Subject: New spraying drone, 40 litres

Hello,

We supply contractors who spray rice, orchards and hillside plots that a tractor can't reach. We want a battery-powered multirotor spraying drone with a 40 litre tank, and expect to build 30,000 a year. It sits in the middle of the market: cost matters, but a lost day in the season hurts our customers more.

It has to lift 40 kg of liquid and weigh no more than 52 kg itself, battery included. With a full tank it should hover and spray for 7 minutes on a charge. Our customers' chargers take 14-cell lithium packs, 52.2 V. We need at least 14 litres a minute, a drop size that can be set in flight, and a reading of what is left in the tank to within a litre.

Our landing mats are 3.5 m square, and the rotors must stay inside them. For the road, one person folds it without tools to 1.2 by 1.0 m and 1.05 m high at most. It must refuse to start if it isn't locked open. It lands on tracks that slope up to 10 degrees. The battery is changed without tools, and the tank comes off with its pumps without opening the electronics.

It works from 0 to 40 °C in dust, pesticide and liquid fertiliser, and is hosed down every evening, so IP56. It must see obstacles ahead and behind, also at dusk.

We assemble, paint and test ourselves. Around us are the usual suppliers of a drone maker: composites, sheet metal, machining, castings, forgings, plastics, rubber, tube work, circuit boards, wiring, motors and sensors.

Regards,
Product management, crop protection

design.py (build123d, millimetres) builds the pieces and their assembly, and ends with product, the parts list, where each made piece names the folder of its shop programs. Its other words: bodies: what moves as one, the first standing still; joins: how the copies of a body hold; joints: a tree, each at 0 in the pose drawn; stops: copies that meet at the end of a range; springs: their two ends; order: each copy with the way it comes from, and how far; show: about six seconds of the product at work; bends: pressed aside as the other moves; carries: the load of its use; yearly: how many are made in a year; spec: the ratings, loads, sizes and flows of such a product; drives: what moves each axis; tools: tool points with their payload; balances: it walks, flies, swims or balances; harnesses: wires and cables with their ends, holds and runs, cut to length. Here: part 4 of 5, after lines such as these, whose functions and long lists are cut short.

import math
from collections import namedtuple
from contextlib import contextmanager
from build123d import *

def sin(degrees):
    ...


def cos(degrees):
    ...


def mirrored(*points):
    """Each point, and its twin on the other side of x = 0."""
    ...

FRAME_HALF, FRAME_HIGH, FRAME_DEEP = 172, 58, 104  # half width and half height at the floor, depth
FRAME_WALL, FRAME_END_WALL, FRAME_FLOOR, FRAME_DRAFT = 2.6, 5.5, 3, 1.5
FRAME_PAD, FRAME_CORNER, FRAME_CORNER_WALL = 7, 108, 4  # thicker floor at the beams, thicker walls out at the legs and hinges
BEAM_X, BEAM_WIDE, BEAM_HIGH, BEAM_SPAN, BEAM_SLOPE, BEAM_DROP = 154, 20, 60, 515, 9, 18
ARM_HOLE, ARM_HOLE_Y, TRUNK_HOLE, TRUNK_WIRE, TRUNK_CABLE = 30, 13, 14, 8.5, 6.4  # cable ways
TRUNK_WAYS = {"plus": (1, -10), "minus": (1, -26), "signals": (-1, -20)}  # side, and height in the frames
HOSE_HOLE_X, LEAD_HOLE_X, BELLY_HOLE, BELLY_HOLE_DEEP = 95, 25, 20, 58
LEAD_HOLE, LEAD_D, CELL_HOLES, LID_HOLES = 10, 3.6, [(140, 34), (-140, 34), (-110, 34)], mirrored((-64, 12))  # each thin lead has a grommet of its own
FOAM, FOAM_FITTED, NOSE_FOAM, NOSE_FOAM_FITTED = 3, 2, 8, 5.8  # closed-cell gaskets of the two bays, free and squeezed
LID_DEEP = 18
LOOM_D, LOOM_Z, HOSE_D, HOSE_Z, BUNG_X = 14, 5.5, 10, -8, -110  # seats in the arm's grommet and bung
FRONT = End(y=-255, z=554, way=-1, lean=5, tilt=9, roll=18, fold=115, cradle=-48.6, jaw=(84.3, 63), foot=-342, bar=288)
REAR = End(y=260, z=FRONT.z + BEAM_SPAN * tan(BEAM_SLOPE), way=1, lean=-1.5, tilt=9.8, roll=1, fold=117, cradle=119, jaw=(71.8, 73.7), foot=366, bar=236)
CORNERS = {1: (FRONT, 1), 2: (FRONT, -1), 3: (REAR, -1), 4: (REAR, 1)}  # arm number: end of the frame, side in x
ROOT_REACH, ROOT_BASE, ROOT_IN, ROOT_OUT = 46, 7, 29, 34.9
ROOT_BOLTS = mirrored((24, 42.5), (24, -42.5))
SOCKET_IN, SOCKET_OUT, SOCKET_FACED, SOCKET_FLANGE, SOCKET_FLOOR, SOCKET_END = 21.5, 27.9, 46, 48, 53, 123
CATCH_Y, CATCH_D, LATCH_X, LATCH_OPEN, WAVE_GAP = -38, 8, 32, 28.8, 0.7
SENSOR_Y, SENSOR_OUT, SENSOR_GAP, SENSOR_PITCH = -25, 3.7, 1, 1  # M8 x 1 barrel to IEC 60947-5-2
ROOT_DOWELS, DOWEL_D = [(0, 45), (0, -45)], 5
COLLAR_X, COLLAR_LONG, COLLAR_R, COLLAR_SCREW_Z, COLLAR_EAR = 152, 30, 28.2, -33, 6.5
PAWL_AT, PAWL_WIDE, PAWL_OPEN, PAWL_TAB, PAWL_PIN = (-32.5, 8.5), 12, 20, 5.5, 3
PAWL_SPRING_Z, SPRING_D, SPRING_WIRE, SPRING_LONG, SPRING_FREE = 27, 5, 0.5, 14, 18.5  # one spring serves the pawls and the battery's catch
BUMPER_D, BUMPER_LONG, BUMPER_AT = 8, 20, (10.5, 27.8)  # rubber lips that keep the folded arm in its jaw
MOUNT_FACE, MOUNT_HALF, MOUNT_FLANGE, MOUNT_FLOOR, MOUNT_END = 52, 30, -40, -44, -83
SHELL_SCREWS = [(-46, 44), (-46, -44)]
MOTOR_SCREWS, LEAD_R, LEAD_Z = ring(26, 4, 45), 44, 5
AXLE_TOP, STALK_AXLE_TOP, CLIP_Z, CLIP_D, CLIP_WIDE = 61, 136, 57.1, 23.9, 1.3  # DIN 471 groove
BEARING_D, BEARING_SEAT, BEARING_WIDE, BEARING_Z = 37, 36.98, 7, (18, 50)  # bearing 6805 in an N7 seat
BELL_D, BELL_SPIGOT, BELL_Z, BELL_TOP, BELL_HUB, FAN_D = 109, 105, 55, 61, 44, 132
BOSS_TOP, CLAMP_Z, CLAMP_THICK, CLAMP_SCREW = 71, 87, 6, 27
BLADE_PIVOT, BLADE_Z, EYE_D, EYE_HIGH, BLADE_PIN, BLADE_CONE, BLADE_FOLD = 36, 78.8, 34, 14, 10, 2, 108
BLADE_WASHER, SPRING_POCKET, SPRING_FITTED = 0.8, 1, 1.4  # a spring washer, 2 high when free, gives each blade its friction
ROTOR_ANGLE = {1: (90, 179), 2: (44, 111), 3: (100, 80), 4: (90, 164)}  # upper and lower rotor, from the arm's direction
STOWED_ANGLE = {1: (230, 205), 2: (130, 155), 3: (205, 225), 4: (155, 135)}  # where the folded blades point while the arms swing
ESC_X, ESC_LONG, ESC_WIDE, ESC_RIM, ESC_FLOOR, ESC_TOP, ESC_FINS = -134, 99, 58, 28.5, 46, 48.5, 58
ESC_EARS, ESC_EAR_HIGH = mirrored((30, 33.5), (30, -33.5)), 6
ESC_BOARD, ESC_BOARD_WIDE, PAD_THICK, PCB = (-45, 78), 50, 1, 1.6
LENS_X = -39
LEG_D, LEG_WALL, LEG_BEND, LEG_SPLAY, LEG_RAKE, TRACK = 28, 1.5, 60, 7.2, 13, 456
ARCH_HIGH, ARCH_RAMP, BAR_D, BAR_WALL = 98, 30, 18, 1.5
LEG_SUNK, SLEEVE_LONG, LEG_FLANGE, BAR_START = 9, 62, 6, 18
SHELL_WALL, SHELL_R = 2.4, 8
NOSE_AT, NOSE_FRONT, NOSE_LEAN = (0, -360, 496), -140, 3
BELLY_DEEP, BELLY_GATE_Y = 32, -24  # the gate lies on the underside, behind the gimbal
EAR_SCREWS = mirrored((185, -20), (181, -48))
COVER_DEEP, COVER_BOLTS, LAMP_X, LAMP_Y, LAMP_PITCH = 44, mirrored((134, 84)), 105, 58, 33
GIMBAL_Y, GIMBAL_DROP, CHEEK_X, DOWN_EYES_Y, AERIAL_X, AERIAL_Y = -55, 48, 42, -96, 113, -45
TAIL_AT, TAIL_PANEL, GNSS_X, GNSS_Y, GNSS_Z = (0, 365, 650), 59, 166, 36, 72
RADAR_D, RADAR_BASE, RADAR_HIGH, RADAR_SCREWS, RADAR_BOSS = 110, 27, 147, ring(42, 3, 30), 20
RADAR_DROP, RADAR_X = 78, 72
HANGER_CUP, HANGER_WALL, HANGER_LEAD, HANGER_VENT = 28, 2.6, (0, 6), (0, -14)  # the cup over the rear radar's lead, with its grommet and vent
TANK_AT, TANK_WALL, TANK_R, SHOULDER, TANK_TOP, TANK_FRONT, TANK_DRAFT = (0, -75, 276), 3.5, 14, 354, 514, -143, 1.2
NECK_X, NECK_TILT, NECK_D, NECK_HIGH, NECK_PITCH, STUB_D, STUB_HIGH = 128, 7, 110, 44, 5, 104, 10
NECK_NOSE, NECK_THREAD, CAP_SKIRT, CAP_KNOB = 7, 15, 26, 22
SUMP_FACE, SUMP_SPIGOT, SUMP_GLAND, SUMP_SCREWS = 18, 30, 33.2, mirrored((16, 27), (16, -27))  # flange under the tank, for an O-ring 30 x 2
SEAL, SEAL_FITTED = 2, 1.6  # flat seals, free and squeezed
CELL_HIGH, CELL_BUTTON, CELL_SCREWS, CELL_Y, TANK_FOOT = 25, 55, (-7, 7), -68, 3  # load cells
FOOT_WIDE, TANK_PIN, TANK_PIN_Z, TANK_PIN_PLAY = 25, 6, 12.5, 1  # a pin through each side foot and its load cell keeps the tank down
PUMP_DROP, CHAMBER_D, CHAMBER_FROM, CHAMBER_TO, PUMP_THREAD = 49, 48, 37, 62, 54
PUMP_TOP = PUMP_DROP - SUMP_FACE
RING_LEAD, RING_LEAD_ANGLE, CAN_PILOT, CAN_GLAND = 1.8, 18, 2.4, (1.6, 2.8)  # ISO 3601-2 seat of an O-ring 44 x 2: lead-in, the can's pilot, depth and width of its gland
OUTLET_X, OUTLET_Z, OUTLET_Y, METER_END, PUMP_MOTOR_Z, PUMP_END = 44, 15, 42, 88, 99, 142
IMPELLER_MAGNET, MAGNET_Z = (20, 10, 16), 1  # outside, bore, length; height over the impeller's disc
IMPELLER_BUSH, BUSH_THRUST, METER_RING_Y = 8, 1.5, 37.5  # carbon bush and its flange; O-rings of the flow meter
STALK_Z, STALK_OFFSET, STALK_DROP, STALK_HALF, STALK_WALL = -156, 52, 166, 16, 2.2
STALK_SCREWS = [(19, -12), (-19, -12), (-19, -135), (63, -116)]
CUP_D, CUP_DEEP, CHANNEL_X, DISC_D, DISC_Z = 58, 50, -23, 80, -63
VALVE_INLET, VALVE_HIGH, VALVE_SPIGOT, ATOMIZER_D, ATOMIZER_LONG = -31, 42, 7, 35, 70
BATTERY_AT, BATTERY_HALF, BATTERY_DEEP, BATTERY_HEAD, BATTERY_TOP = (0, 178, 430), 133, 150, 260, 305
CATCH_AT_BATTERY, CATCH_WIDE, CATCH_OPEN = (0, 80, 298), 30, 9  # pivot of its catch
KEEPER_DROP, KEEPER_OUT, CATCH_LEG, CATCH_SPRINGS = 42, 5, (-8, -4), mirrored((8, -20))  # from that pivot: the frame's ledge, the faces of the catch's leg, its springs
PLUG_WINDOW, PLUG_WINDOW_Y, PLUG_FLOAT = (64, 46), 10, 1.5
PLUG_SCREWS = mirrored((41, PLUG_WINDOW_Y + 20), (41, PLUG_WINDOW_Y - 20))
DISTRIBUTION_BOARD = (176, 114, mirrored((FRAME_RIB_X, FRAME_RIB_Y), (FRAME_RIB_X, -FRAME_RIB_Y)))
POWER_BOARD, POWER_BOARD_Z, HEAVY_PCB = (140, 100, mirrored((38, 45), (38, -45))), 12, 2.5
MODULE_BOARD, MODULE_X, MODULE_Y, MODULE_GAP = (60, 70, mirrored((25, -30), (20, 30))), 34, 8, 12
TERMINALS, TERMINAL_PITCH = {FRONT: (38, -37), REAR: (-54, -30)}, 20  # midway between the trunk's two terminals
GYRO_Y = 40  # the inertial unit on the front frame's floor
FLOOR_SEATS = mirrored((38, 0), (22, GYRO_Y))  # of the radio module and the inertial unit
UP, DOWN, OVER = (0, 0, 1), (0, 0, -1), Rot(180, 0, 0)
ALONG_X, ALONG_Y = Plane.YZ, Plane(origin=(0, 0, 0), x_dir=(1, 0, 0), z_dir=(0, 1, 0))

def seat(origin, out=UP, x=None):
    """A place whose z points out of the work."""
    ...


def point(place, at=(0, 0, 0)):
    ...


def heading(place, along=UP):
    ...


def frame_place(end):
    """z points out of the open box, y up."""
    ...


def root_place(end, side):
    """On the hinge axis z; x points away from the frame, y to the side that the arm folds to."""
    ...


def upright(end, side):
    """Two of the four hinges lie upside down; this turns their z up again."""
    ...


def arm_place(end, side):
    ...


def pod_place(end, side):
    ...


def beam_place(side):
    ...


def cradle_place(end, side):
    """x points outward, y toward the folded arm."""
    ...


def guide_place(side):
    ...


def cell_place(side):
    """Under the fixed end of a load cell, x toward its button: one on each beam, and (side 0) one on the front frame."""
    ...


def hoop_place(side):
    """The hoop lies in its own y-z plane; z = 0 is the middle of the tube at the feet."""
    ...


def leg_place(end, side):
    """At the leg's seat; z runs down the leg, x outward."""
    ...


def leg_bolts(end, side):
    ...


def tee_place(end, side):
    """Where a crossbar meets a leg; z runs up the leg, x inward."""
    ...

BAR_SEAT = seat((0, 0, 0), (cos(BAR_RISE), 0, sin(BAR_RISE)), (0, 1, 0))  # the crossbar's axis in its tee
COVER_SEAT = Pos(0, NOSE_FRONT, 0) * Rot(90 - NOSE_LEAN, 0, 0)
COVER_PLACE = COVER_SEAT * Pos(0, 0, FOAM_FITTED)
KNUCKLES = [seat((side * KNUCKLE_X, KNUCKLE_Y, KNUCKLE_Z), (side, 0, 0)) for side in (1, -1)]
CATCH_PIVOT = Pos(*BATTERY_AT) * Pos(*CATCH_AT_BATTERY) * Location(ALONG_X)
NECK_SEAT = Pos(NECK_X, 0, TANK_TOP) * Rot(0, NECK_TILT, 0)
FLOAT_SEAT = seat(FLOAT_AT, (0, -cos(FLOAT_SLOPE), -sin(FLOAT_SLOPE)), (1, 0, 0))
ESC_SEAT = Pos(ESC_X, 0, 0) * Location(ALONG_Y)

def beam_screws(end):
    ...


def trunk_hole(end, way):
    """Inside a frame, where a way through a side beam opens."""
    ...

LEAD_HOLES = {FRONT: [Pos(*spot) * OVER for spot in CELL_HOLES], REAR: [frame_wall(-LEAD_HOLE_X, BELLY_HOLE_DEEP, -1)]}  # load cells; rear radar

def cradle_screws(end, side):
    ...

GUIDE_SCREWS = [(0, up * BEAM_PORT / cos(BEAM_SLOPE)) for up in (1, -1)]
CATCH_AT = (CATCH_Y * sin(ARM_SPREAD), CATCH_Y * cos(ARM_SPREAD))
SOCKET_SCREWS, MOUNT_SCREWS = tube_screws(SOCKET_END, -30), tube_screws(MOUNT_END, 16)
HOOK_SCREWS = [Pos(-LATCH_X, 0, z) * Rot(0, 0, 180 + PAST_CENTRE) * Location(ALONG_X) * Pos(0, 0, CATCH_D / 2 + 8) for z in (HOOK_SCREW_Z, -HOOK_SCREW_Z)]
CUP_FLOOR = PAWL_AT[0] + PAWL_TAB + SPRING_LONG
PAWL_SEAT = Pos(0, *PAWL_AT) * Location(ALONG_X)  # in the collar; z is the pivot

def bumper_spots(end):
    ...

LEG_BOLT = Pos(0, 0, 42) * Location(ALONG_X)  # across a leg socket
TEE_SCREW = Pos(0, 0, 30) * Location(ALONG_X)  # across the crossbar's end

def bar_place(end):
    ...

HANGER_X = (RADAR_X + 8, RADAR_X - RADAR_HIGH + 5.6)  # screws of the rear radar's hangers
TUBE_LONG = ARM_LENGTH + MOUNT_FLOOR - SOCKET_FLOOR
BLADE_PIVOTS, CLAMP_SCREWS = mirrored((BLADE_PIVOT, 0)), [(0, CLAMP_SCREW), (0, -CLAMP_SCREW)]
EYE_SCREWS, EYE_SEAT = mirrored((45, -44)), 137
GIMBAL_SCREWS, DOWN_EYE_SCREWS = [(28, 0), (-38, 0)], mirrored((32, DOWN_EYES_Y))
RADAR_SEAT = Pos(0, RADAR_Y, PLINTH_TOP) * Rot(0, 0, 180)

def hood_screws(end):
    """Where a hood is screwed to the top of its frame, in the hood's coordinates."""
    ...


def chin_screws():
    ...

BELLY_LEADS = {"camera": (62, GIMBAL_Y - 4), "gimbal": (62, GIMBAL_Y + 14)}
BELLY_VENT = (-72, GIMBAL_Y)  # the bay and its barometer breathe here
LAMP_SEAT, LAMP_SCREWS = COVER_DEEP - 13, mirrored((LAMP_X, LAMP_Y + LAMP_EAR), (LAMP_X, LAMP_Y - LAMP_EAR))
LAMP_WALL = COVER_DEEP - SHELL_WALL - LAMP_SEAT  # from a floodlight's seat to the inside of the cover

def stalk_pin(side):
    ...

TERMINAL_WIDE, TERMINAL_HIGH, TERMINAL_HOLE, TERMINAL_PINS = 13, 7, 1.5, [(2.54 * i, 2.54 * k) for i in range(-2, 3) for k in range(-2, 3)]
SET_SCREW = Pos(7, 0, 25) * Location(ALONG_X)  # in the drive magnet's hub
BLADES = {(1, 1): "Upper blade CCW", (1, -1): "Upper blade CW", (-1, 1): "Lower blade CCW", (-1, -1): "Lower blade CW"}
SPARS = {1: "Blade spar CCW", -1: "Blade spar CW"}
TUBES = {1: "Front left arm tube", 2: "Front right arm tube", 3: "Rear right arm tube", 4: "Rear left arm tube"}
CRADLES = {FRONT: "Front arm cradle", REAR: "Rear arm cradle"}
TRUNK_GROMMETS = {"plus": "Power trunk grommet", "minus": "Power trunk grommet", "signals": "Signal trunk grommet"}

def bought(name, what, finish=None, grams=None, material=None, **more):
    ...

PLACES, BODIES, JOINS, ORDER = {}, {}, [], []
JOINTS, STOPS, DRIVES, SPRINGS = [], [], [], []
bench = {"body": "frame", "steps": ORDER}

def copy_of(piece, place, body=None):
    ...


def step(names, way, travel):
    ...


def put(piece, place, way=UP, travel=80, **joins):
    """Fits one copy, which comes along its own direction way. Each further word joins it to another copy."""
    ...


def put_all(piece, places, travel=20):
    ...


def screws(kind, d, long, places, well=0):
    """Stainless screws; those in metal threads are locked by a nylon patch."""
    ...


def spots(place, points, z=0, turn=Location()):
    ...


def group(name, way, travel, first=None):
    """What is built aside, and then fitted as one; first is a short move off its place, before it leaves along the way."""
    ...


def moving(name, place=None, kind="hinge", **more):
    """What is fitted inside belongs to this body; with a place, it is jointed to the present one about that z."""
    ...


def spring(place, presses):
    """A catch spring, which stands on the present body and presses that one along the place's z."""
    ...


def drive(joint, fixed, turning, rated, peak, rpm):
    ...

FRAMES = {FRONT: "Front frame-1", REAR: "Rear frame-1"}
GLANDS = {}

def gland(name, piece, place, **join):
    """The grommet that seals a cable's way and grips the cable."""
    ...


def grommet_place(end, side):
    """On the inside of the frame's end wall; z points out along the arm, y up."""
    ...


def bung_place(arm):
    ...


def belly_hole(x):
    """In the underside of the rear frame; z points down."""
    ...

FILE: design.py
def fit_frame():
    put("Front frame", frame_place(FRONT))
    for side in (1, -1):
        put("Side beam", beam_place(side), (0, 1, 0))
    put("Rear frame", frame_place(REAR))
    for end in (FRONT, REAR):
        screws("Cap", 6, 30, [frame_place(end) * screw for screw in beam_screws(end)])
    for arm, (end, side) in CORNERS.items():
        at = root_place(end, side)
        foot = at * Pos(-ROOT_REACH, 0, 0) * Location(ALONG_X)
        with group(f"hinge root {arm}", heading(at, (1, 0, 0)), 80):
            root = put("Hinge root", at)
            put("Catch pin", at * Pos(*CATCH_AT, -35), press=root)
            for dowel in spots(foot, ROOT_DOWELS, ROOT_BASE, OVER):
                put("Root dowel", dowel, travel=15, press=root)
        screws("Cap", 6, 20, spots(foot, ROOT_BOLTS, ROOT_BASE))
        put_all("Locknut M6", spots(foot, ROOT_BOLTS, -FRAME_END_WALL, OVER), 9)
        put("Lock sensor", foot * Pos(SENSOR_Y, 0, ROOT_BASE + SENSOR_OUT), DOWN, 30)
        put("Thin nut", foot * Pos(SENSOR_Y, 0, -FRAME_END_WALL) * OVER, travel=16)
        cradle = put(CRADLES[end], cradle_place(end, side), (1, 0, 0))
        for bumper in spots(cradle_place(end, side), bumper_spots(end), -BUMPER_LONG / 2):
            put("Cradle bumper", bumper, travel=25, glue=cradle)
        screws("Button", 4, 30, [screw * OVER * Pos(0, 0, BEAM_WIDE) for screw in cradle_screws(end, side)])
        nuts = [copy_of("Locknut M4", screw * Pos(0, 0, 4.5)) for screw in cradle_screws(end, side)]
        ORDER.append({"put": nuts, "path": [list(heading(cradle_place(end, side), move)) for move in ((7, 0, 0), (0, 0, 30), (120, 0, 0))]})
    for end in (FRONT, REAR):
        for way, grommet in TRUNK_GROMMETS.items():
            gland((end, way), grommet, frame_place(end) * trunk_hole(end, way), press=FRAMES[end])
        for n, hole in enumerate(LEAD_HOLES[end], 1):
            gland(f"cell {n}" if end is FRONT else "rear radar", "Lead grommet", frame_place(end) * hole, snap=FRAMES[end])
    put("Tank socket", belly_hole(-LEAD_HOLE_X))
    put("Socket nut", belly_hole(-LEAD_HOLE_X) * Pos(0, 0, -FRAME_WALL) * OVER, travel=16)
    for side in (1, -1, 0):
        if side:
            put("Hose grommet", belly_hole(-side * HOSE_HOLE_X), snap=FRAMES[REAR])
            put("Battery guide", guide_place(side))
            screws("Button", 4, 10, spots(guide_place(side), GUIDE_SCREWS, 3))
            put("Load cell pad", cell_place(side))
        put("Load cell", cell_place(side))
        screws("Button", 4, 35 if side else 30, spots(cell_place(side), [(x, 0) for x in CELL_SCREWS], 21))


def fit_radar(name, at, radome):
    base = put("Radar base", at)
    motor = copy_of("Radar module", at * Pos(0, 0, RADAR_BOSS))
    with moving(name, at * Pos(0, 0, RADAR_BOSS + 12)):
        array = copy_of("Radar array", at * Pos(0, 0, RADAR_BOSS))
    step([motor, array], heading(at), 80)
    drive(name, motor, array, 0.02, 0.05, 900)
    screws("Button", 4, 10, spots(at, RADAR_SCREWS, RADAR_BOSS + 3))
    put(radome, at * Pos(0, 0, RADAR_BASE), travel=130, glue=base)
    return base


REAR_RADAR = bar_place(REAR) * Pos(RADAR_X, 0, -RADAR_DROP) * seat((0, 0, 0), (-1, 0, 0), (0, -1, 0))


def fit_landing_gear():
    for side in (-1, 1):
        with group(f"hoop {(3 + side) // 2}", (side, 0, 0), 120):
            put("Landing hoop", hoop_place(side))
            for end in (FRONT, REAR):
                put("Crossbar tee", tee_place(end, side), travel=400)
                screws("Tapping", 4.2, 9.5, [tee_place(end, side) * Location(ALONG_Y) * Pos(0, 0, LEG_D / 2 + 4)])
                put("Leg socket A" if side != end.way else "Leg socket B", leg_place(end, side), DOWN)
                bolt = leg_place(end, side) * LEG_BOLT
                screws("Cap", 6, 50, [bolt * Pos(0, 0, LEG_D / 2 + 5.25)])
                put("Locknut M6", bolt * OVER * Pos(0, 0, LEG_D / 2 + 5.25), travel=15)
        for end in (FRONT, REAR):
            screws("Cap", 6, 20, [bolt * Pos(0, 0, LEG_FLANGE) for bolt in leg_bolts(end, side)])
            put_all("Locknut M6", [bolt * OVER * Pos(0, 0, FRAME_CORNER_WALL) for bolt in leg_bolts(end, side)], 13)
        if side < 0:
            put("Front crossbar", bar_place(FRONT), (1, 0, 0))
            put("Rear crossbar", bar_place(REAR), (1, 0, 0))
            hanger = REAR_RADAR * Rot(0, 180, 0)
            put("Radar collar", hanger * Pos(0, 0, -RADAR_HIGH - 2.4), travel=300)
            with group("rear radar", (1, 0, 0), 150):
                base = fit_radar("rear radar array", REAR_RADAR, "Rear radome")
                put("Radar gasket", hanger * Pos(0, 0, -FOAM_FITTED), glue=base)
                cup = put("Radar hanger", hanger)
                gland("radar cup", "Lead grommet", hanger * Pos(*HANGER_LEAD, HANGER_CUP), snap=cup)
                put("Radar vent", hanger * Pos(*HANGER_VENT, HANGER_CUP), travel=10, glue=cup)
                screws("Button", 4, 10, spots(hanger, RADAR_SCREWS, 3))
            screws("Tapping", 4.2, 9.5, spots(bar_place(REAR), [(x, 0) for x in HANGER_X], BAR_D / 2 + 4.05))
    for end, side in CORNERS.values():
        screws("Tapping", 4.2, 9.5, [tee_place(end, side) * BAR_SEAT * TEE_SCREW * Pos(0, 0, BAR_D / 2 + 4)])


def fit_boards():
    front, rear = frame_place(FRONT), frame_place(REAR)
    put("Plug gasket", rear * Pos(0, PLUG_WINDOW_Y, FRAME_FLOOR), travel=110, glue=FRAMES[REAR])
    with group("power board", heading(rear), 140):
        board = put("Power board", rear * Pos(0, 0, POWER_BOARD_Z))
        put("Battery plug", rear, DOWN, solder=board)
        put("Terminal guard", rear * Pos(*TERMINALS[REAR], POWER_BOARD_Z + HEAVY_PCB) * Rot(0, 0, 180), glue=board)
    screws("Button", 4, 8, spots(rear, PLUG_SCREWS, 0, OVER))
    screws("Button", 3, 8, spots(rear, POWER_BOARD[2], POWER_BOARD_Z + HEAVY_PCB))
    put("Radio module", front * Pos(0, 0, 10), travel=110)
    put("Inertial unit", front * Pos(0, GYRO_Y, 10), travel=110)
    screws("Button", 3, 8, spots(front, FLOOR_SEATS, 12))
    rim = front * Pos(0, 0, FRAME_DEEP)
    with group("nose boards", heading(front), 60):
        board = put("Distribution board", rim)
        put("Terminal guard", rim * Pos(*TERMINALS[FRONT], HEAVY_PCB), glue=board)
        for side, module in ((-1, "Avionics board"), (1, "Spray board")):  # they plug onto the back of the distribution board
            at = rim * Pos(side * MODULE_X, MODULE_Y, 0) * Rot(0, 180, 0)
            put_all("Standoff", spots(at, MODULE_BOARD[2]))
            screws("Button", 3, 8, spots(at, MODULE_BOARD[2], -HEAVY_PCB, OVER))
            put(module, at * Pos(0, 0, MODULE_GAP))
            screws("Button", 3, 6, spots(at, MODULE_BOARD[2], MODULE_GAP + PCB))
    screws("Button", 3, 8, spots(rim, DISTRIBUTION_BOARD[2], HEAVY_PCB))


def rotor_name(arm, level):
    return f"{'upper' if level > 0 else 'lower'} rotor {arm}"


def rotor_hand(arm, level):
    return level if arm % 2 == 0 else -level


def motor_place(arm, level):
    return pod_place(*CORNERS[arm]) * Rot(90 - 90 * level, 0, 0) * Pos(0, 0, MOUNT_FACE)


def rotor_place(arm, level):
    return motor_place(arm, level) * Rot(0, 0, level * ROTOR_ANGLE[arm][level < 0])


def fit_motor(arm, level):
    at, spun, name = motor_place(arm, level), rotor_place(arm, level), rotor_name(arm, level)
    with group(f"stator of {name}", heading(at), 40):
        base = put("Motor base", at)
        if arm > 2 and level < 0:
            axle = put("Stalk axle", seat(at.position, heading(at), heading(stalk_place(arm), (1, 0, 0))), DOWN, 150, press=base)
        else:
            axle = put("Motor axle", at, DOWN, 150, press=base)
            put("Axle plug", at * Pos(0, 0, AXLE_TOP), press=axle)
        stator = put("Motor stator", at, travel=140, glue=base)
    screws("Cap", 5, 12, spots(at, MOTOR_SCREWS, 4))
    sense = Location() if rotor_hand(arm, level) == level else OVER
    with moving(name, at * Pos(0, 0, BELL_Z) * sense), group(f"bell of {name}", heading(at), 140):
        bell = put("Motor bell", spun)
        for z, way in zip(BEARING_Z, (DOWN, UP)):
            inner, outer = copy_of("Bearing inner ring", at * Pos(0, 0, z), f"arm {arm}"), copy_of("Bearing outer ring", at * Pos(0, 0, z))
            step([inner, outer], heading(at, way), 30)
            JOINS.append([outer, bell, "press"])
            if way == DOWN:  # the inner rings and their spacer slide onto the axle, between the base's shoulder and the circlip
                step([copy_of("Bearing spacer", at * Pos(0, 0, z + BEARING_WIDE), f"arm {arm}")], heading(at), 50)
        drive(name, stator, put("Motor magnet ring", spun, DOWN, glue=bell), 9, 15, 2500)
    put("Circlip", at * Pos(0, 0, CLIP_Z), snap=axle)


def fit_rotor(arm, level):
    at, name = rotor_place(arm, level), rotor_name(arm, level)
    with moving(name):
        put("Fan cover", at * Pos(0, 0, BELL_TOP))
        put_all("Blade washer", spots(at, BLADE_PIVOTS, BOSS_TOP))
        for turn, letter in ((0, "a"), (180, "b")):
            pivot = at * Rot(0, 0, turn) * Pos(BLADE_PIVOT, 0, BLADE_Z) * Rot(90 - 90 * level, 0, 0)
            body, hand = blade_name(arm, level, letter), rotor_hand(arm, level)
            with moving(body, pivot, range=[-BLADE_FOLD, BLADE_FOLD]), group(body, heading(at), 30):
                blade = put(BLADES[level, hand], pivot, travel=30, overmould=put(SPARS[hand], pivot))
            JOINTS[-1]["holds_by"] = [put("Blade washer", at * Rot(0, 0, turn) * Pos(BLADE_PIVOT, 0, BLADE_Z + EYE_HIGH / 2), travel=20), blade]
        put_all("Blade spring washer", spots(at, BLADE_PIVOTS, CLAMP_Z + SPRING_POCKET - SPRING_FITTED))
        put("Blade clamp", at * Pos(0, 0, CLAMP_Z))
        screws("Cap", 5, 40, spots(at, CLAMP_SCREWS, CLAMP_Z + CLAMP_THICK))
        put_all("Blade screw", spots(at, BLADE_PIVOTS, CLAMP_Z + CLAMP_THICK), 40)


def blade_name(arm, level, letter):
    return f"{'upper' if level > 0 else 'lower'} blade {arm}{letter}"


def stowed(arm, angles=STOWED_ANGLE):
    """The joint values that open an arm's latch and lay its blades together."""
    pose = {f"latch {arm}": LATCH_OPEN}
    for level in (1, -1):
        turn = (angles[arm][level < 0] - 90 - ROTOR_ANGLE[arm][level < 0] + 180) % 360 - 180
        pose |= {rotor_name(arm, level): turn * rotor_hand(arm, level), blade_name(arm, level, "a"): 90, blade_name(arm, level, "b"): -90}
    return pose


HOOK_SCREW = "Hook set screw, nylon patch"


def fit_latch(arm, tube):
    """The lever is hooked in open and swung shut; then the collar slides under its tip, with the sprung pawl that keeps it so."""
    at, up, latch, lock = arm_place(*CORNERS[arm]), upright(*CORNERS[arm]), f"latch {arm}", f"pawl {arm}"
    pivot, pair = at * Pos(LATCH_X, CATCH_Y, 0), [f"Safety pawl-{arm}", f"Latch lever-{arm}"]
    way_out = heading(at, (cos(32), -sin(32), 0)), 70, heading(at, (8, -10, 0))
    with moving(latch, pivot * OVER, range=[0, LATCH_OPEN], after={lock: PAWL_OPEN}, holds_by=pair), group(latch, *way_out):
        lever = put("Latch lever", pivot)
        put_all(HOOK_SCREW, [pivot * screw for screw in HOOK_SCREWS])
    ORDER[-1]["turn"] = {"at": list(pivot.position), "axis": list(heading(pivot, DOWN)), "angle": LATCH_OPEN - 0.2}
    put("Wave washer", pivot * Pos(0, 0, SOCKET_IN - WAVE_GAP), (0, -1, 0))
    screws("Cap", 6, 65, [pivot * up * Pos(0, 0, SOCKET_OUT)])
    put("Locknut M6", pivot * up * OVER * Pos(0, 0, SOCKET_OUT))
    on_tube = at * Pos(COLLAR_X, 0, 0) * Rot(0, 90 - 90 * heading(up).Z, 0)
    with group(f"lock collar {arm}", heading(at, (1, 0, 0)), TUBE_LONG - 60):
        collar = put("Lock collar", on_tube, clamp=tube)
        spring(on_tube * seat((0, CUP_FLOOR, PAWL_SPRING_Z), (0, -1, 0)), lock)
        with moving(lock, on_tube * PAWL_SEAT * OVER, range=[0, PAWL_OPEN]):
            pawl = put("Safety pawl", on_tube * PAWL_SEAT, (-1, 0, 0), 20)
        put("Pawl pin", on_tube * PAWL_SEAT * Pos(0, 0, -10), travel=25, press=collar)
    ear = on_tube * seat((0, 0, COLLAR_SCREW_Z), (0, -1, 0))
    screws("Button", 4, 20, [ear * Pos(0, 0, COLLAR_EAR)])
    put("Locknut M4", ear * OVER * Pos(0, 0, COLLAR_EAR), travel=15)
    STOPS.extend({"joint": lock, "at": angle, "between": [pawl, collar]} for angle in (0, PAWL_OPEN))
    return lever


def fit_arm(arm):
    end, side = CORNERS[arm]
    at, up, pod, name = arm_place(end, side), upright(end, side), pod_place(end, side), f"arm {arm}"
    first = stowed(arm) | stowed(5 - arm) | ({f"arm {5 - arm}": FRONT.fold} if end is REAR else {})  # the front arm of a side folds first
    with moving(name, at, range=[0, end.fold], after=first, holds_by=[f"{HOOK_SCREW}-{2 * arm}", f"Catch pin-{arm}"]):
        with group(f"socket {arm}", heading(at, (1, 0, 0)), 60):
            socket = put("Arm socket", at)
            for turn in (Location(), OVER):
                put("Hinge bush", at * turn * Pos(0, 0, SOCKET_OUT), press=socket)
        with moving("frame"):
            bolt = put("Hinge bolt", at * up * Pos(0, 0, ROOT_OUT), travel=100)
            put("Locknut M10", at * up * Pos(0, 0, ROOT_OUT - 70) * OVER, travel=20)
        tube = put(TUBES[arm], at, (1, 0, 0), glue=socket)
        lever = fit_latch(arm, tube)
        put("Motor mount", pod, (1, 0, 0), glue=tube)
        for screw in [at * s for s in SOCKET_SCREWS] + [pod * s for s in MOUNT_SCREWS]:
            screws("Button", 5, 8, [screw])
        for level in (1, -1):
            fit_motor(arm, level)
            esc = controller_place(arm, level)
            with group(f"controller of {rotor_name(arm, level)}", heading(esc), 60):
                housing = put("Controller housing", esc)
                gap_pad = put("Thermal pad", esc * Pos(0, 0, ESC_FLOOR) * OVER, glue=housing)
                put("Controller board", esc * Pos(0, 0, ESC_FLOOR - PAD_THICK) * OVER, glue=gap_pad)  # it is then potted; the resin is left out
                put("Controller saddle", esc, DOWN, glue=housing)
                put("Red lamp lens" if end is FRONT else "Lamp lens", esc * Pos(LENS_X, 0, ESC_TOP), glue=housing)
        for level in (1, -1):
            screws("Cap", 4, 70, spots(controller_place(arm, level), ESC_EARS[:2], ESC_RIM + ESC_EAR_HIGH))
    STOPS.extend([{"joint": name, "at": 0, "between": [socket, f"Catch pin-{arm}"]}, {"joint": name, "at": end.fold, "between": [tube, f"{CRADLES[end]}-{2 - arm % 2}"]},
                  {"joint": f"latch {arm}", "at": 0, "between": [lever, tube]}, {"joint": f"latch {arm}", "at": LATCH_OPEN, "between": [lever, bolt]}])


def controller_place(arm, level):
    return pod_place(*CORNERS[arm]) * Rot(90 - 90 * level, 0, 0) * ESC_SEAT


TANK, PUMPS = Pos(*TANK_AT), Pos(*TANK_AT) * Pos(0, 0, -PUMP_DROP)


def pump_place(side):
    return PUMPS * seat((0, 0, 0), (side, 0, 0), (0, 1, 0))


def fit_tank():
    with group("tank", UP, 480):
        tank = put("Tank", TANK)
        put("Filler neck", TANK * NECK_SEAT, weld=tank)
        put("Sump spud", TANK, DOWN, weld=tank)
        for n, side in ((1, 1), (2, -1), (3, 0)):
            put("Tank foot", cell_place(side) * Pos(CELL_BUTTON, 0, CELL_HIGH), DOWN, 20, weld=tank, rests=f"Load cell-{n}")
    for n, side in ((1, 1), (2, -1)):
        put("Tank pin", cell_place(side) * seat((CELL_BUTTON, -side * FOOT_WIDE / 2, TANK_PIN_Z), (0, -side, 0)), travel=35, snap=f"Tank foot-{n}")
    grommet = put("Float grommet", TANK * FLOAT_SEAT, press=tank)
    put("Float switch", TANK * FLOAT_SEAT, press=grommet)
    put("Sump seal", TANK * Pos(0, 0, -SUMP_FACE - 4.6), DOWN)
    put("Pump body", PUMPS, DOWN)
    screws("Tapping", 4.2, 13, spots(PUMPS, SUMP_SCREWS, PUMP_TOP - 4.05, OVER))
    with group("strainer", DOWN, 60):
        at = PUMPS * Pos(0, 0, -25.3)
        cap = put("Strainer cap", at)
        put("Strainer seal", at)
        put("Strainer", at, press=cap)
    for n, side in ((1, 1), (2, -1)):
        at, name = pump_place(side), f"pump {n}"
        with group(f"impeller {n}", heading(at), 40):
            can = put("Pump can", at * Pos(0, 0, CHAMBER_TO))
            put("Pump O-ring", at * Pos(0, 0, CHAMBER_TO - CAN_PILOT - CAN_GLAND[1] / 2), DOWN)
            sense = OVER if side > 0 else Location()  # both impellers throw toward their outlets, so one motor runs in reverse
            with moving(name, at * Pos(0, 0, PUMP_MOTOR_Z) * sense):
                disc = at * Pos(0, 0, CHAMBER_TO - 3.4)
                magnet = put("Impeller magnet", disc * Pos(0, 0, MAGNET_Z), DOWN)
                impeller = put("Impeller", disc, DOWN, overmould=magnet)
                put("Impeller bush", disc, DOWN, press=impeller)
            put("Pump spindle", at * Pos(0, 0, CHAMBER_TO + 19.4) * OVER, press=can)
        with group(f"pump motor {n}", heading(at), 30):
            motor, rotor = copy_of("Pump motor", at * Pos(0, 0, PUMP_MOTOR_Z)), copy_of("Pump motor rotor", at * Pos(0, 0, PUMP_MOTOR_Z - 14), name)
            step([motor, rotor], heading(at), 40)
            put("Pump spacer", at * Pos(0, 0, CHAMBER_TO + 2.5), DOWN)
            screws("Button", 3, 8, spots(at, mirrored((12.5, 0)), PUMP_MOTOR_Z - 2.4, OVER))
            with moving(name):
                put("Drive magnet", at * Pos(0, 0, CHAMBER_TO + 4), DOWN)
                put("Set screw, nylon patch", at * Pos(0, 0, CHAMBER_TO + 4) * SET_SCREW, travel=25)
        put("Pump nut", at * Pos(0, 0, CHAMBER_TO + 5.5), travel=95)
        drive(name, motor, rotor, 0.12, 0.25, 9500)
    with group("flow meter", (0, 1, 0), 20):
        put("Flow meter", PUMPS)
        put_all("Meter seal", spots(PUMPS * Location(ALONG_Y), mirrored((OUTLET_X, -OUTLET_Z)), METER_RING_Y, OVER))
    screws("Tapping", 4.2, 13, [PUMPS * Location(ALONG_Y) * Pos(0, -OUTLET_Z, OUTLET_Y - 5)], well=60)
    put("Cap seal", TANK * NECK_SEAT * Pos(0, 0, NECK_HIGH))
    with moving("filler cap", TANK * NECK_SEAT, "screw", pitch=NECK_PITCH, range=[0, 1800], comes_out=True), group("filler cap", heading(NECK_SEAT), 80):
        at = TANK * NECK_SEAT * Pos(0, 0, NECK_HIGH + SEAL_FITTED)
        cap = put("Filler cap", at)
        put("Umbrella valve", at * Pos(0, 0, CAP_KNOB - 3), DOWN, snap=cap)


def stalk_place(arm):
    """On the rotor axis under a rear pod; x points inward, to the atomizer."""
    pod, inward = pod_place(*CORNERS[arm]), Vector(-CORNERS[arm][1], 0, 0)
    return seat(point(pod, (0, 0, STALK_Z)), heading(pod), inward - heading(pod) * inward.dot(heading(pod)))


def atomizer_place(arm):
    return stalk_place(arm) * Pos(STALK_OFFSET, 0, -STALK_DROP)


def fit_atomizer(arm):
    at, name = atomizer_place(arm), f"atomizer {arm - 2}"
    face = at * Pos(0, 0, 2.4 - CUP_DEEP)
    put("Stalk rear half", stalk_place(arm), (0, -1, 0), 40)
    screws("Button", 3, 6, [stalk_place(arm) * stalk_pin(-1)])
    with group(name, heading(at, (0, 1, 0)), 80):
        put("Atomizer housing", at)
        motor, rotor = copy_of("Atomizer motor", face * Rot(0, 0, 90)), copy_of("Atomizer motor rotor", face, name)
        step([motor, rotor], heading(at), 90)
        screws("Button", 3, 8, spots(at, [(0, 9), (0, -9)], -CUP_DEEP, OVER))
        put("Valve seal", at * Pos(CHANNEL_X, 0, 0))
        put("Spray valve", at * Pos(CHANNEL_X, 0, SEAL_FITTED))
        with moving(name, face):
            upper = put("Upper disc", at * Pos(0, 0, DISC_Z + 3), DOWN)
            put("Lower disc", at * Pos(0, 0, DISC_Z), DOWN, weld=upper)
            put("Locknut M4", at * Pos(0, 0, DISC_Z - 2) * OVER)
    drive(name, motor, rotor, 0.3, 0.5, 12000)


def seal_loom(arm):
    """The slit plugs close round the laid loom; a front arm has no hose, and a blank fills its way into the frame."""
    end, side = CORNERS[arm]
    put("Tube bung", bung_place(arm), travel=150, press=f"{TUBES[arm]}-1")
    with moving("frame"):
        grommet = put("Arm grommet", grommet_place(end, side), DOWN, 10, press=FRAMES[end])
        if end is FRONT:
            put("Hose blank", grommet_place(end, side) * Pos(0, HOSE_Z, -2.5), DOWN, 12, press=grommet)


def close_arm(arm):
    seal_loom(arm)
    if arm > 2:
        put("Stalk front half", stalk_place(arm), (0, 1, 0), 50)
        screws("Button", 3, 6, [stalk_place(arm) * stalk_pin(1)])
        screws("Tapping", 2.9, 13, [stalk_place(arm) * seat((x, 4, z), (0, 1, 0)) for x, z in STALK_SCREWS], well=40)
    for turn in (Location(), OVER):
        at = pod_place(*CORNERS[arm]) * turn
        put("Pod shell", at, (0, 1, 0))
        screws("Button", 4, 10, [at * seat((x, MOUNT_HALF + 2, z), (0, 1, 0)) for x, z in SHELL_SCREWS])


NOSE_PLACE, TAIL_PLACE = Pos(*NOSE_AT), Pos(*TAIL_AT)
GIMBAL = NOSE_PLACE * Pos(0, GIMBAL_Y, -BELLY_DEEP)
TILT_SEAT = GIMBAL * seat((CHEEK_X, 0, -GIMBAL_DROP), (-1, 0, 0), (0, 1, 0))

def fit_nose():
    at = NOSE_PLACE
    put("Nose gasket", frame_place(FRONT) * Pos(0, 0, FRAME_DEEP), glue=FRAMES[FRONT])
    with group("nose hood", UP, 170, first=(0, -3.5, 1)):
        hood = put("Nose hood", at)
        for bolt in spots(at * COVER_SEAT, COVER_BOLTS):
            put("Cover insert", bolt, press=hood)  # knurled, and set with heat
        put("Radar gasket", at * RADAR_SEAT, glue=hood)
        fit_radar("front radar array", at * RADAR_SEAT, "Radome")
        screws("Button", 4, 10, spots(at * RADAR_SEAT, RADAR_SCREWS, -SHELL_WALL, OVER))
        eyes = copy_of("Front binocular camera", at)
        bench["steps"].append({"put": [eyes], "path": [[0, 22, 0], [0, 0, -160]]})
        JOINS.append([eyes, hood, "glue"])  # both lens barrels are bedded in their bores with elastic, neutral-cure silicone sealant
        screws("Tapping", 2.9, 9.5, spots(at, EYE_SCREWS, EYE_SEAT - 2, OVER))
    screws("Button", 4, 10, [at * well * Pos(0, 0, SHELL_WALL) for well in hood_screws(FRONT)])
    with group("nose belly", DOWN, 40, first=(0, -3.5, 0)):
        belly = put("Nose belly", at)
        put("Belly gasket", at * Pos(0, 0, -FOAM_FITTED), glue=belly)
        for name, spot in {**BELLY_LEADS, "down eyes": (0, DOWN_EYES_Y)}.items():
            gland(name, "Lead grommet", at * Pos(*spot, SHELL_WALL - BELLY_DEEP), snap=belly)
        put("Nose vent", at * Pos(*BELLY_VENT, SHELL_WALL - BELLY_DEEP), travel=40, glue=belly)
        for aerial in spots(at, mirrored((AERIAL_X, AERIAL_Y)), -BELLY_DEEP):
            put("Aerial", aerial, DOWN)
            put("Thin nut", aerial * Pos(0, 0, SHELL_WALL))
        put("Downward binocular camera", at * Pos(0, DOWN_EYES_Y, -BELLY_DEEP), DOWN)
        screws("Tapping", 2.9, 9.5, spots(at, DOWN_EYE_SCREWS, -BELLY_DEEP - 2, OVER))
        put("Gimbal bracket", GIMBAL, DOWN)
        screws("Tapping", 2.9, 9.5, spots(GIMBAL, GIMBAL_SCREWS, -2.4, OVER))
        motor = copy_of("Tilt motor stator", TILT_SEAT)
        with moving("camera tilt", TILT_SEAT * OVER, range=[-15, 90]):
            camera = copy_of("Camera", GIMBAL * Pos(0, 0, -GIMBAL_DROP))
        step([motor, camera], DOWN, 50)
        screws("Button", 3, 8, spots(TILT_SEAT, mirrored((8, 0)), -3.1, OVER))
        drive("camera tilt", motor, camera, 0.03, 0.06, 20)
    screws("Tapping", 2.9, 13, spots(at, EAR_SCREWS, -7, OVER))
    cover = at * COVER_PLACE
    put("Cover gasket", at * COVER_SEAT, glue=hood)
    with group("nose cover", heading(cover), 60):
        shell = put("Nose cover", cover)
        for lamp in spots(cover, mirrored((LAMP_X, LAMP_Y)), LAMP_SEAT):
            put("Lamp gasket", lamp * Pos(0, 0, LAMP_WALL - FOAM), DOWN, glue=shell)
            put("Floodlight", lamp, DOWN)
        screws("Tapping", 2.9, 9.5, spots(cover, LAMP_SCREWS, LAMP_SEAT - 2, OVER))
    for knuckle in KNUCKLES:
        put("Hinge pin", at * knuckle * Pos(0, 0, -20), travel=45, press=belly)
    bought("Cover bolt", "ISO7380 M4x8", "stainless steel")
    put_all("Cover bolt", spots(cover, COVER_BOLTS, SHELL_WALL), 60)


def fit_tail():
    at, rim = TAIL_PLACE, frame_place(REAR) * Pos(0, 0, FRAME_DEEP)
    with group("tail lid", heading(rim), 40):
        lid = put("Tail lid", rim * Pos(0, 0, FOAM_FITTED))
        put("Lid gasket", rim * Pos(0, 0, FOAM_FITTED - FOAM), DOWN, glue=lid)
        for n, hole in enumerate(spots(rim, LID_HOLES, FOAM_FITTED + LID_DEEP), 1):
            gland(f"antenna {n}", "Lead grommet", hole, snap=lid)
    screws("Button", 3, 10, spots(rim, DISTRIBUTION_BOARD[2], FOAM_FITTED + 2.4))
    with group("tail hood", UP, 80):
        put("Tail hood", at)
        for antenna in spots(at, mirrored((GNSS_X, GNSS_Y)), GNSS_Z):
            put("Satellite antenna", antenna)
            screws("Button", 3, 8, spots(antenna, mirrored((15, 0)), -SHELL_WALL, OVER))
    screws("Button", 4, 10, [at * well * Pos(0, 0, SHELL_WALL) for well in hood_screws(REAR)])
    put("Tail belly", at, DOWN, 60)
    screws("Button", 4, 10, [at * well * Pos(0, 0, SHELL_WALL) for well in chin_screws()], well=50)


def fit_battery():
    """The catch locks the pack when it is home; with the button pressed, it is lifted out by its handle."""
    at, catch = Pos(*BATTERY_AT), "battery catch"
    with moving("battery", at, "slide", range=[0, 380], comes_out=True, after={catch: CATCH_OPEN}, holds_by="hand"), group("battery", UP, 400):
        pack = copy_of("Battery", at)
        step([pack, copy_of("Battery socket", at)], UP, 80)
        for x, z in CATCH_SPRINGS:
            spring(CATCH_PIVOT * seat((CATCH_LEG[0] - SPRING_LONG, z, x), (1, 0, 0)), catch)
        with moving(catch, CATCH_PIVOT * OVER, range=[0, CATCH_OPEN]):
            hook = put("Battery catch", CATCH_PIVOT, (1, 0, 0), 30)
        put("Roll pin", CATCH_PIVOT * Pos(0, 0, -20), travel=45, press=pack)
    STOPS.extend([*({"joint": catch, "at": angle, "between": [hook, pack]} for angle in (0, CATCH_OPEN)), {"joint": "battery", "at": 0, "between": [pack, "Battery guide-1"]}])


fit_frame()
fit_landing_gear()
fit_boards()
fit_tank()
for number in CORNERS:
    fit_arm(number)
    with moving(f"arm {number}"):
        fit_rotor(number, 1)
        fit_rotor(number, -1)
        if number > 2:
            fit_atomizer(number)
        close_arm(number)
fit_nose()
fit_tail()
fit_battery()

# ---- Sockets of the boards: kind, place on the board, and the nets of the pins. They are numbered J1, J2 ... in this order.

Socket = namedtuple("Socket", "kind x y nets")
BATTERY_VOLTS, CONTROLLER_AMPS, PUMP_AMPS, ATOMIZER_AMPS = 52.2, 29, 2.7, 7.6  # hovering with a full tank, and spraying 16 L/min
TRUNK = "M5 GND M6 GND M7 GND M8 GND LOCK3 LOCK4 FLOAT GND PUMP1 PUMP2 SPIN1 SPIN2 VALVE1 VALVE2 CAN_H CAN_L"  # in twisted pairs


def bus(unit):
    """12 V behind the unit's own fuse, and CAN."""
    return f"{unit}_12V GND CAN_H CAN_L"


def terminals(end):
    x, y = TERMINALS[end]
    return {"plus": Socket("M5", x, y + TERMINAL_PITCH / 2, "+52V"), "minus": Socket("M5", x, y - TERMINAL_PITCH / 2, "GND")}


def arm_sockets(arm, edge, rows, signal, lock):
    side = math.copysign(1, edge)
    return {**{rotor_name(arm, level): Socket("XT90", edge, y, f"GND ROTOR{2 * arm - (level > 0)}_52V") for level, y in zip((1, -1), rows)},
            f"arm {arm}": Socket("PH", side * signal[0], signal[1], f"M{2 * arm - 1} GND M{2 * arm} GND"),
            f"lock {arm}": Socket("PH", side * lock[0], lock[1], f"LOCK{arm}_12V GND LOCK{arm}")}


SOCKETS = {
    "Controller board": {**{net: Socket("pad", ESC_BOARD[1] - 6.5, 20.5 - 7 * k, net) for k, net in enumerate(("U", "V", "W", "+52V", "GND"))},
                         "signal": Socket("GH", ESC_BOARD[1], -18, "THROTTLE GND")},
    "Distribution board": {
        **terminals(FRONT), "trunk": Socket("PHD", -62, -40, TRUNK),
        **arm_sockets(1, DISTRIBUTION_BOARD[0] / 2, (30, 5), (77, -14), (64, -13)), **arm_sockets(2, -DISTRIBUTION_BOARD[0] / 2, (30, 5), (77, -14), (64, -13)),
        **{f"cell {n}": Socket("PH", x, 48, f"CELL_3V3 GND CELL{n}_P CELL{n}_N") for n, x in ((1, 66), (2, -66), (3, -53))},
        **{f"lamp {n}": Socket("PH", x, -12, f"LAMP{n}_12V LAMP_LOW") for n, x in ((1, 30), (2, -30))}, "gyro": Socket("PH", -36, 48, bus("GYRO")),
        "radar": Socket("PH", -8, 48, bus("RADAR")), "front eyes": Socket("PH", 16, 48, bus("EYES1")), "radio": Socket("PH", 48, 48, bus("RADIO") + " VIDEO_P VIDEO_N"),
        "down eyes": Socket("PH", -10, -48, bus("EYES2")), "camera": Socket("PH", 4, -48, "CAMERA_12V GND VIDEO_P VIDEO_N"), "gimbal": Socket("PH", 18, -48, bus("GIMBAL"))},
    "Power board": {
        **terminals(REAR), "trunk": Socket("PHD", 54, -30, TRUNK),
        **arm_sockets(3, POWER_BOARD[0] / 2, (27, 3), (62, 44), (49, 44)), **arm_sockets(4, -POWER_BOARD[0] / 2, (27, 3), (62, 44), (49, 44)),
        **{f"stalk {n}": Socket("VH", x, -19, f"SPRAY{n}_52V GND SPIN{n} VALVE{n}_12V VALVE{n}_LOW") for n, x in ((1, 28), (2, -28))},
        **{f"pump {n}": Socket("XH", x, -30, f"PUMP{n}_52V GND PUMP{n}") for n, x in ((1, -26), (2, 26))},
        **{f"antenna {n}": Socket("PH", x, 22, bus(f"GNSS{n}")) for n, x in ((1, -33.5), (2, 33.5))},
        "flow": Socket("PH", -12, -43, bus("FLOW")), "radar": Socket("PH", 12, -43, bus("RADAR")), "float": Socket("PH", -25, -43, "FLOAT GND")},
}


def socket_ref(board, name):
    return f"J{list(SOCKETS[board]).index(name) + 1}"


# ---- Wiring
# +52V, 255 A in all: battery (switch, fuse and protection inside; its switch cuts every drive) > blade plug > power board > trunk > distribution board.
# Rotor motors: one controller board each (100 V 300 A transistors), fed through a slow 80 A 70 V fuse on the power or distribution board, XT90 and AWG10 silicone wire (51 A), throttles M1 to M8 from the avionics board.
# Pump motors (a 4 A fuse each) and atomizer motors (a 10 A fuse each): 52 V from the power board, drivers of their own, speeds PUMP and SPIN from the spray board.
# +12V, 3.3 A, from a converter on the power board: valves (low-side switches there), flow meter, rear radar, satellite antennas, rear lock sensors.
# +12V, 3.3 A, from a converter on the distribution board: radar, stereo cameras, front lock sensors.
# AUX_12V, 3.3 A, from a second converter there: floodlights (switched on the avionics board), pilot's camera, tilt motor.
# FLIGHT_12V, from both of these through diodes: the two modules, inertial unit and radio. Each 12 V lead has a fuse of its own. CELL_3V3, 30 mA, spray board: load cells.
# One CAN bus runs from the avionics board to the power board, where the battery joins it, and is terminated at these two ends.

HARNESSES = []
HUBS = {FRONT: "Distribution board", REAR: "Power board"}
NOSE_BAY, TAIL_BAY = frame_place(FRONT), frame_place(REAR)
SIGNAL_COLOURS = ["white", "grey", "yellow", "green", "blue", "violet"]
FREE_LENGTHS = {  # of each harness's runs, in their order
    "Trunk plus": [111, 535, 190],
    "Trunk minus": [112, 535, 195],
    "Trunk signals": [210, 538, 275],
    "Load cell": [115, 75, 185],
    "Spray system": [400, 205, 205, 85, 340],
    "Tank socket": [95, 65, 95, 105],
    "Rear radar": [50, 85, 145, 145, 205, 80],
    "Phases": [85, 95, 108],
    "Front arm": [700, 175, 110, 155, 160, 155, 105, 155, 155, 150],
    "Lock sensor": [160],
    "Hose": [541, 105, 700, 390],
    "Rear arm 3": [700, 140, 90, 155, 165, 155, 86, 165, 135, 150, 170, 335, 60, 115],
    "Rear arm 4": [700, 140, 90, 155, 165, 155, 86, 155, 155, 150, 170, 335, 60, 115],
    "Radio": [235],
    "Front radar": [95],
    "Front eyes": [75],
    "Inertial unit": [240],
    "Down eyes": [130],
    "Camera": [100, 115],
    "Tilt motor": [80, 90],
    "Floodlight": [225],
    "Satellite antenna": [190, 130],
    "Aerial": [225],
    "Front load cell": [65, 200],
}


def path(place, *points):
    return [[round(v, 2) for v in point(place, p)] for p in points]


def plug(board, socket, copy=1, **more):
    return {"board": f"{board}-{copy}", "ref": socket_ref(board, socket), "keyed": "by coloured sleeves and the length of the lead", **more}


def lead(copy, place, at, out, by="lead", **more):
    return {"on": copy, "by": by, "at": path(place, at)[0], "out": list(heading(place, out)), **more}


def hold(place, at, along=UP, **how):
    return {**how, "at": path(place, at)[0], "along": list(heading(place, along))}


def pin_wires(board, socket, start, stop, amps, gauge=26, pins=None):
    """A wire from each pin of a socket, or from those named, to the pins of the other end in turn."""
    nets, wires = SOCKETS[board][socket].nets.split(), []
    for k, pin in enumerate(pins or range(1, len(nets) + 1), 1):
        net = nets[pin - 1]
        colour = "black" if net.endswith(("GND", "LOW")) else "red" if net.endswith(("2V", "3V3")) else SIGNAL_COLOURS[pin - 1]
        wires.append([net, f"{start}.{pin}", f"{stop}.{k}", f"AWG{gauge} silicone {colour}", amps if colour in ("red", "black") else 0.02])
    return wires


def harness(name, after, ends, runs, holds=None, **contents):
    """Each run is (from, points, to), and its cover if it has one."""
    runs = [{"via": [start, long, *points, stop], **({"cover": cover[0]} if cover else {})}
            for (start, points, stop, *cover), long in zip(runs, FREE_LENGTHS.get(name) or FREE_LENGTHS[name.rstrip(" 12345678")])]
    HARNESSES.append({"name": name, "after": after, "ends": ends, "holds": holds or {}, "runs": runs, **contents})


def through(name, along=UP):
    """The hold that a grommet gives."""
    grommet, place = GLANDS[name]
    return hold(place, (0, 0, 0), along, by=grommet)


def unit_lead(name, after, unit, points, end, socket, amps):
    """The lead that a bought unit comes with, to its socket."""
    harness(name, after, {"unit": unit, "board": plug(HUBS[end], socket)}, [("unit", points, "board", "twisted")],
            wires=pin_wires(HUBS[end], socket, "board", "unit", amps))


def sealed_lead(name, after, unit, outside, wall, inside, end, socket, amps):
    """The sleeved lead of a unit outside a bay, which comes in through a grommet in the wall."""
    harness(name, after, {"unit": unit, "board": plug(HUBS[end], socket, fitted_in_place=True)}, [("unit", outside, "wall", "sleeve"), ("wall", inside, "board", "sleeve")],
            {"wall": wall}, wires=pin_wires(HUBS[end], socket, "board", "unit", amps))


def wire_trunk():
    """The two power wires run through one side beam, on tubular cable lugs 25-5, and the signals through the other."""
    bays = {"rear": REAR, "front": FRONT}
    holes = {way: {f"{bay}_hole": through((end, way)) for bay, end in bays.items()} for way in TRUNK_WAYS}
    for pole, net, colour in (("plus", "+52V", "red"), ("minus", "GND", "black")):
        ends, (front, rear), y = {}, (SOCKETS[HUBS[end]][pole].y for end in (FRONT, REAR)), TRUNK_WAYS[pole][1]
        for bay, end in bays.items():
            board, top = PLACES[HUBS[end]][0], (*SOCKETS[HUBS[end]][pole][1:3], HEAVY_PCB + TERMINAL_HIGH)  # of the terminal block, J1 or J2
            ends[bay] = lead(f"{HUBS[end]}-1", board, top, (-end.way, 0, 0), "ring M5", mm2=25, row=list(heading(board)))
        runs = [("rear", path(TAIL_BAY, (-97, rear, 28), (-130, (rear + 2 * y) / 3, 36)), "rear_hole"), ("rear_hole", [], "front_hole"),
                ("front_hole", path(NOSE_BAY, (150, (front + y) / 2, 45), (138, front + 5, 88), (100, front, 115)), "front")]
        harness(f"Trunk {pole}", "@nose boards", ends, runs, holes[pole], wires=[[net, "rear.1", "front.1", f"AWG4 silicone {colour}", 4 * CONTROLLER_AMPS + 2]])
    runs = [("rear", path(TAIL_BAY, (57, -30, 58), (100, -30, 88), (148, -27, 52)), "rear_hole"), ("rear_hole", [], "front_hole"),
            ("front_hole", path(NOSE_BAY, (-146, -26, 125), (-105, -30, 172), (-66, -40, 145)), "front")]
    cores = [[net, str(pin), str(pin), "black" if net == "GND" else SIGNAL_COLOURS[pin % 6], 0.02] for pin, net in enumerate(TRUNK.split(), 1)]
    harness("Trunk signals", "@nose boards", {"rear": plug(HUBS[REAR], "trunk", fitted_in_place=True), "front": plug(HUBS[FRONT], "trunk")}, runs, holes["signals"],
            cables=[{"kind": "10x2x0.14 screened twisted-pair cable", "d": TRUNK_CABLE, "from": "rear", "to": "front", "cores": cores}])


def wire_motor(arm, level):
    """Three phase leads, and the ends and runs by which the arm's loom reaches this motor's controller."""
    n, half = 2 * arm - (level > 0), pod_place(*CORNERS[arm]) * Rot(90 - 90 * level, 0, 0)
    pads = {net: plug("Controller board", net, n, out=list(heading(half, (1, 0, 0)))) for net in SOCKETS["Controller board"]}
    high = {net: socket.y for net, socket in SOCKETS["Controller board"].items()}
    motor = lead(f"Motor stator-{n}", half, (0, LEAD_R, MOUNT_FACE + LEAD_Z), DOWN, row=list(heading(half, (1, 0, 0))), pitch=6)
    harness(f"Phases {n}", f"@controller of {rotor_name(arm, level)}", {"motor": motor} | {phase: pads[phase] for phase in "UVW"},
            [("motor", path(half, (6 * k - 7, LEAD_R - 1, 42), (4.5 * k - 16, 42, high[phase] + 7 + 2 * k), (-38, 40, high[phase])), phase) for k, phase in enumerate("UVW")],
            wires=[[phase, f"motor.{k}", f"{phase}.1", f"AWG10 silicone {colour}", 36] for k, (phase, colour) in enumerate(zip("UVW", ("blue", "yellow", "orange")), 1)])
    tails = {f"plus{n}": "+52V", f"minus{n}": "GND", f"signal{n}": "signal"}
    runs = [("bung", path(half, (-60, 8, 0.8 * high[net]), (-32, 9, 0.8 * high[net]), (-16, 25, high[net]), (-34, 40, high[net])), name) for name, net in tails.items()]
    wires = [[f"ROTOR{n}_52V>+52V", f"feed{n}.2", f"plus{n}.1", "AWG10 silicone red", CONTROLLER_AMPS], ["GND", f"feed{n}.1", f"minus{n}.1", "AWG10 silicone black", CONTROLLER_AMPS],
             [f"M{n}>THROTTLE", f"throttles.{2 - level}", f"signal{n}.1", "AWG26 silicone white", 0.02], ["GND", f"throttles.{3 - level}", f"signal{n}.2", "AWG26 silicone black", 0.02]]
    return {name: pads[net] for name, net in tails.items()}, runs, wires


def over_hinge(arm, z):
    end, side = CORNERS[arm]
    return path(arm_place(end, side), *((x, y, -side * end.way * z) for x, y in ((-2, 15), (50, 6), (160, 0), (500, 0))))


def wire_arm(arm):
    end, side = CORNERS[arm]
    hub, bay, pod, s = HUBS[end], frame_place(end), pod_place(end, side), -side * end.way
    ends = {"throttles": plug(hub, f"arm {arm}")}
    seals = {"grommet": (grommet_place(end, side), f"Arm grommet-{arm}"), "bung": (bung_place(arm), f"Tube bung-{arm}")}
    holds, hose_holds = ({name: hold(at, (0, z, 2), by=seal, after=seal) for name, (at, seal) in seals.items()} for z in (LOOM_Z, HOSE_Z))
    to_board = [(s * 130, -6, 50), (s * 105, -13, 105), (s * 90, -14, 135)] if end is FRONT else [(s * 120, 22, 48), (s * 72, 42, 48)]
    runs, wires = [("grommet", over_hinge(arm, LOOM_Z), "bung", "braid"), ("grommet", path(bay, *to_board), "throttles", "twisted")], []
    for level in (1, -1):
        feed, y = f"feed{2 * arm - (level > 0)}", SOCKETS[hub][rotor_name(arm, level)].y
        tails, tail_runs, tail_wires = wire_motor(arm, level)
        ends |= {feed: plug(hub, rotor_name(arm, level))} | tails
        runs += [("grommet", path(bay, (s * 135, y / 2 + 3, 75) if end is FRONT else (s * 126, y / 2 + 3, 29)), feed), *tail_runs]
        wires += tail_wires
    if end is REAR:
        n, stalk, cup = arm - 2, stalk_place(arm), atomizer_place(arm)
        ends |= {"stalk": plug(hub, f"stalk {n}"), "atomizer": lead(f"Atomizer motor-{n}", cup, (0, 0, ATOMIZER_LONG + 2.4 - CUP_DEEP), UP, "solder"),
                 "valve": lead(f"Spray valve-{n}", cup, (CHANNEL_X - 6, 0, SEAL_FITTED + VALVE_HIGH), UP, "solder")}
        holds["fork"] = hold(stalk, (18, -11.3, -70), DOWN, by="tape", on=f"Stalk rear half-{n}")
        runs += [("grommet", path(bay, (s * 110, -2, 52), (s * 42, -16, 56)), "stalk", "twisted"),
                 ("bung", path(pod, (-40, 0, 4), (-8, 0, -12)) + path(stalk, (6, 0, 95), (6, 0, -30)), "fork", "twisted"),
                 ("fork", [], "valve"), ("fork", path(stalk, (42, -3, -112)), "atomizer")]
        wires += pin_wires(hub, f"stalk {n}", "stalk", "atomizer", ATOMIZER_AMPS, 18, (1, 2, 3)) + pin_wires(hub, f"stalk {n}", "stalk", "valve", 0.35, 22, (4, 5))
        harness(f"Hose {n}", f"@atomizer {n}",
                {"meter": lead("Flow meter-1", PUMPS, (side * OUTLET_X, METER_END, OUTLET_Z), (0, 1, 0), "fitting"),
                 "valve": lead(f"Spray valve-{n}", cup, (CHANNEL_X + VALVE_INLET, 0, SEAL_FITTED + 26), UP, "fitting")},
                [("meter", [[side * 50, 110, 258], [side * 75, 240, 330], [side * 95, 310, 460]], "belly"), ("belly", path(bay, (s * 116, -22, 49)), "grommet"),
                 ("grommet", over_hinge(arm, HOSE_Z), "bung"), ("bung", path(pod, (-48, 0, -8), (-14, 0, -22)) + path(stalk, (-3, 0, 95), (-3, 0, -30)), "valve")],
                {"belly": hold(belly_hole(side * HOSE_HOLE_X), (0, 0, -1), DOWN, by=f"Hose grommet-{n}"), **hose_holds},
                cables=[{"kind": "PU hose 10x7 black", "d": HOSE_D, "from": "meter", "to": "valve"}])
    name, after = ("Rear arm", f"@atomizer {arm - 2}") if end is REAR else ("Front arm", f"@controller of {rotor_name(arm, -1)}")
    harness(f"{name} {arm}", after, ends, runs, holds, wires=wires)
    sensor = lead(f"Lock sensor-{arm}", PLACES["Lock sensor"][arm - 1], (0, 0, -26), DOWN)
    way = [(s * 140, -12, 76), (s * 116, -12, 110), (s * 84, -9, 148)] if end is FRONT else [(s * 110, 20, 77), (s * 58, 42, 58)]
    unit_lead(f"Lock sensor {arm}", "@nose boards", sensor, path(bay, *way), end, f"lock {arm}", 0.02)
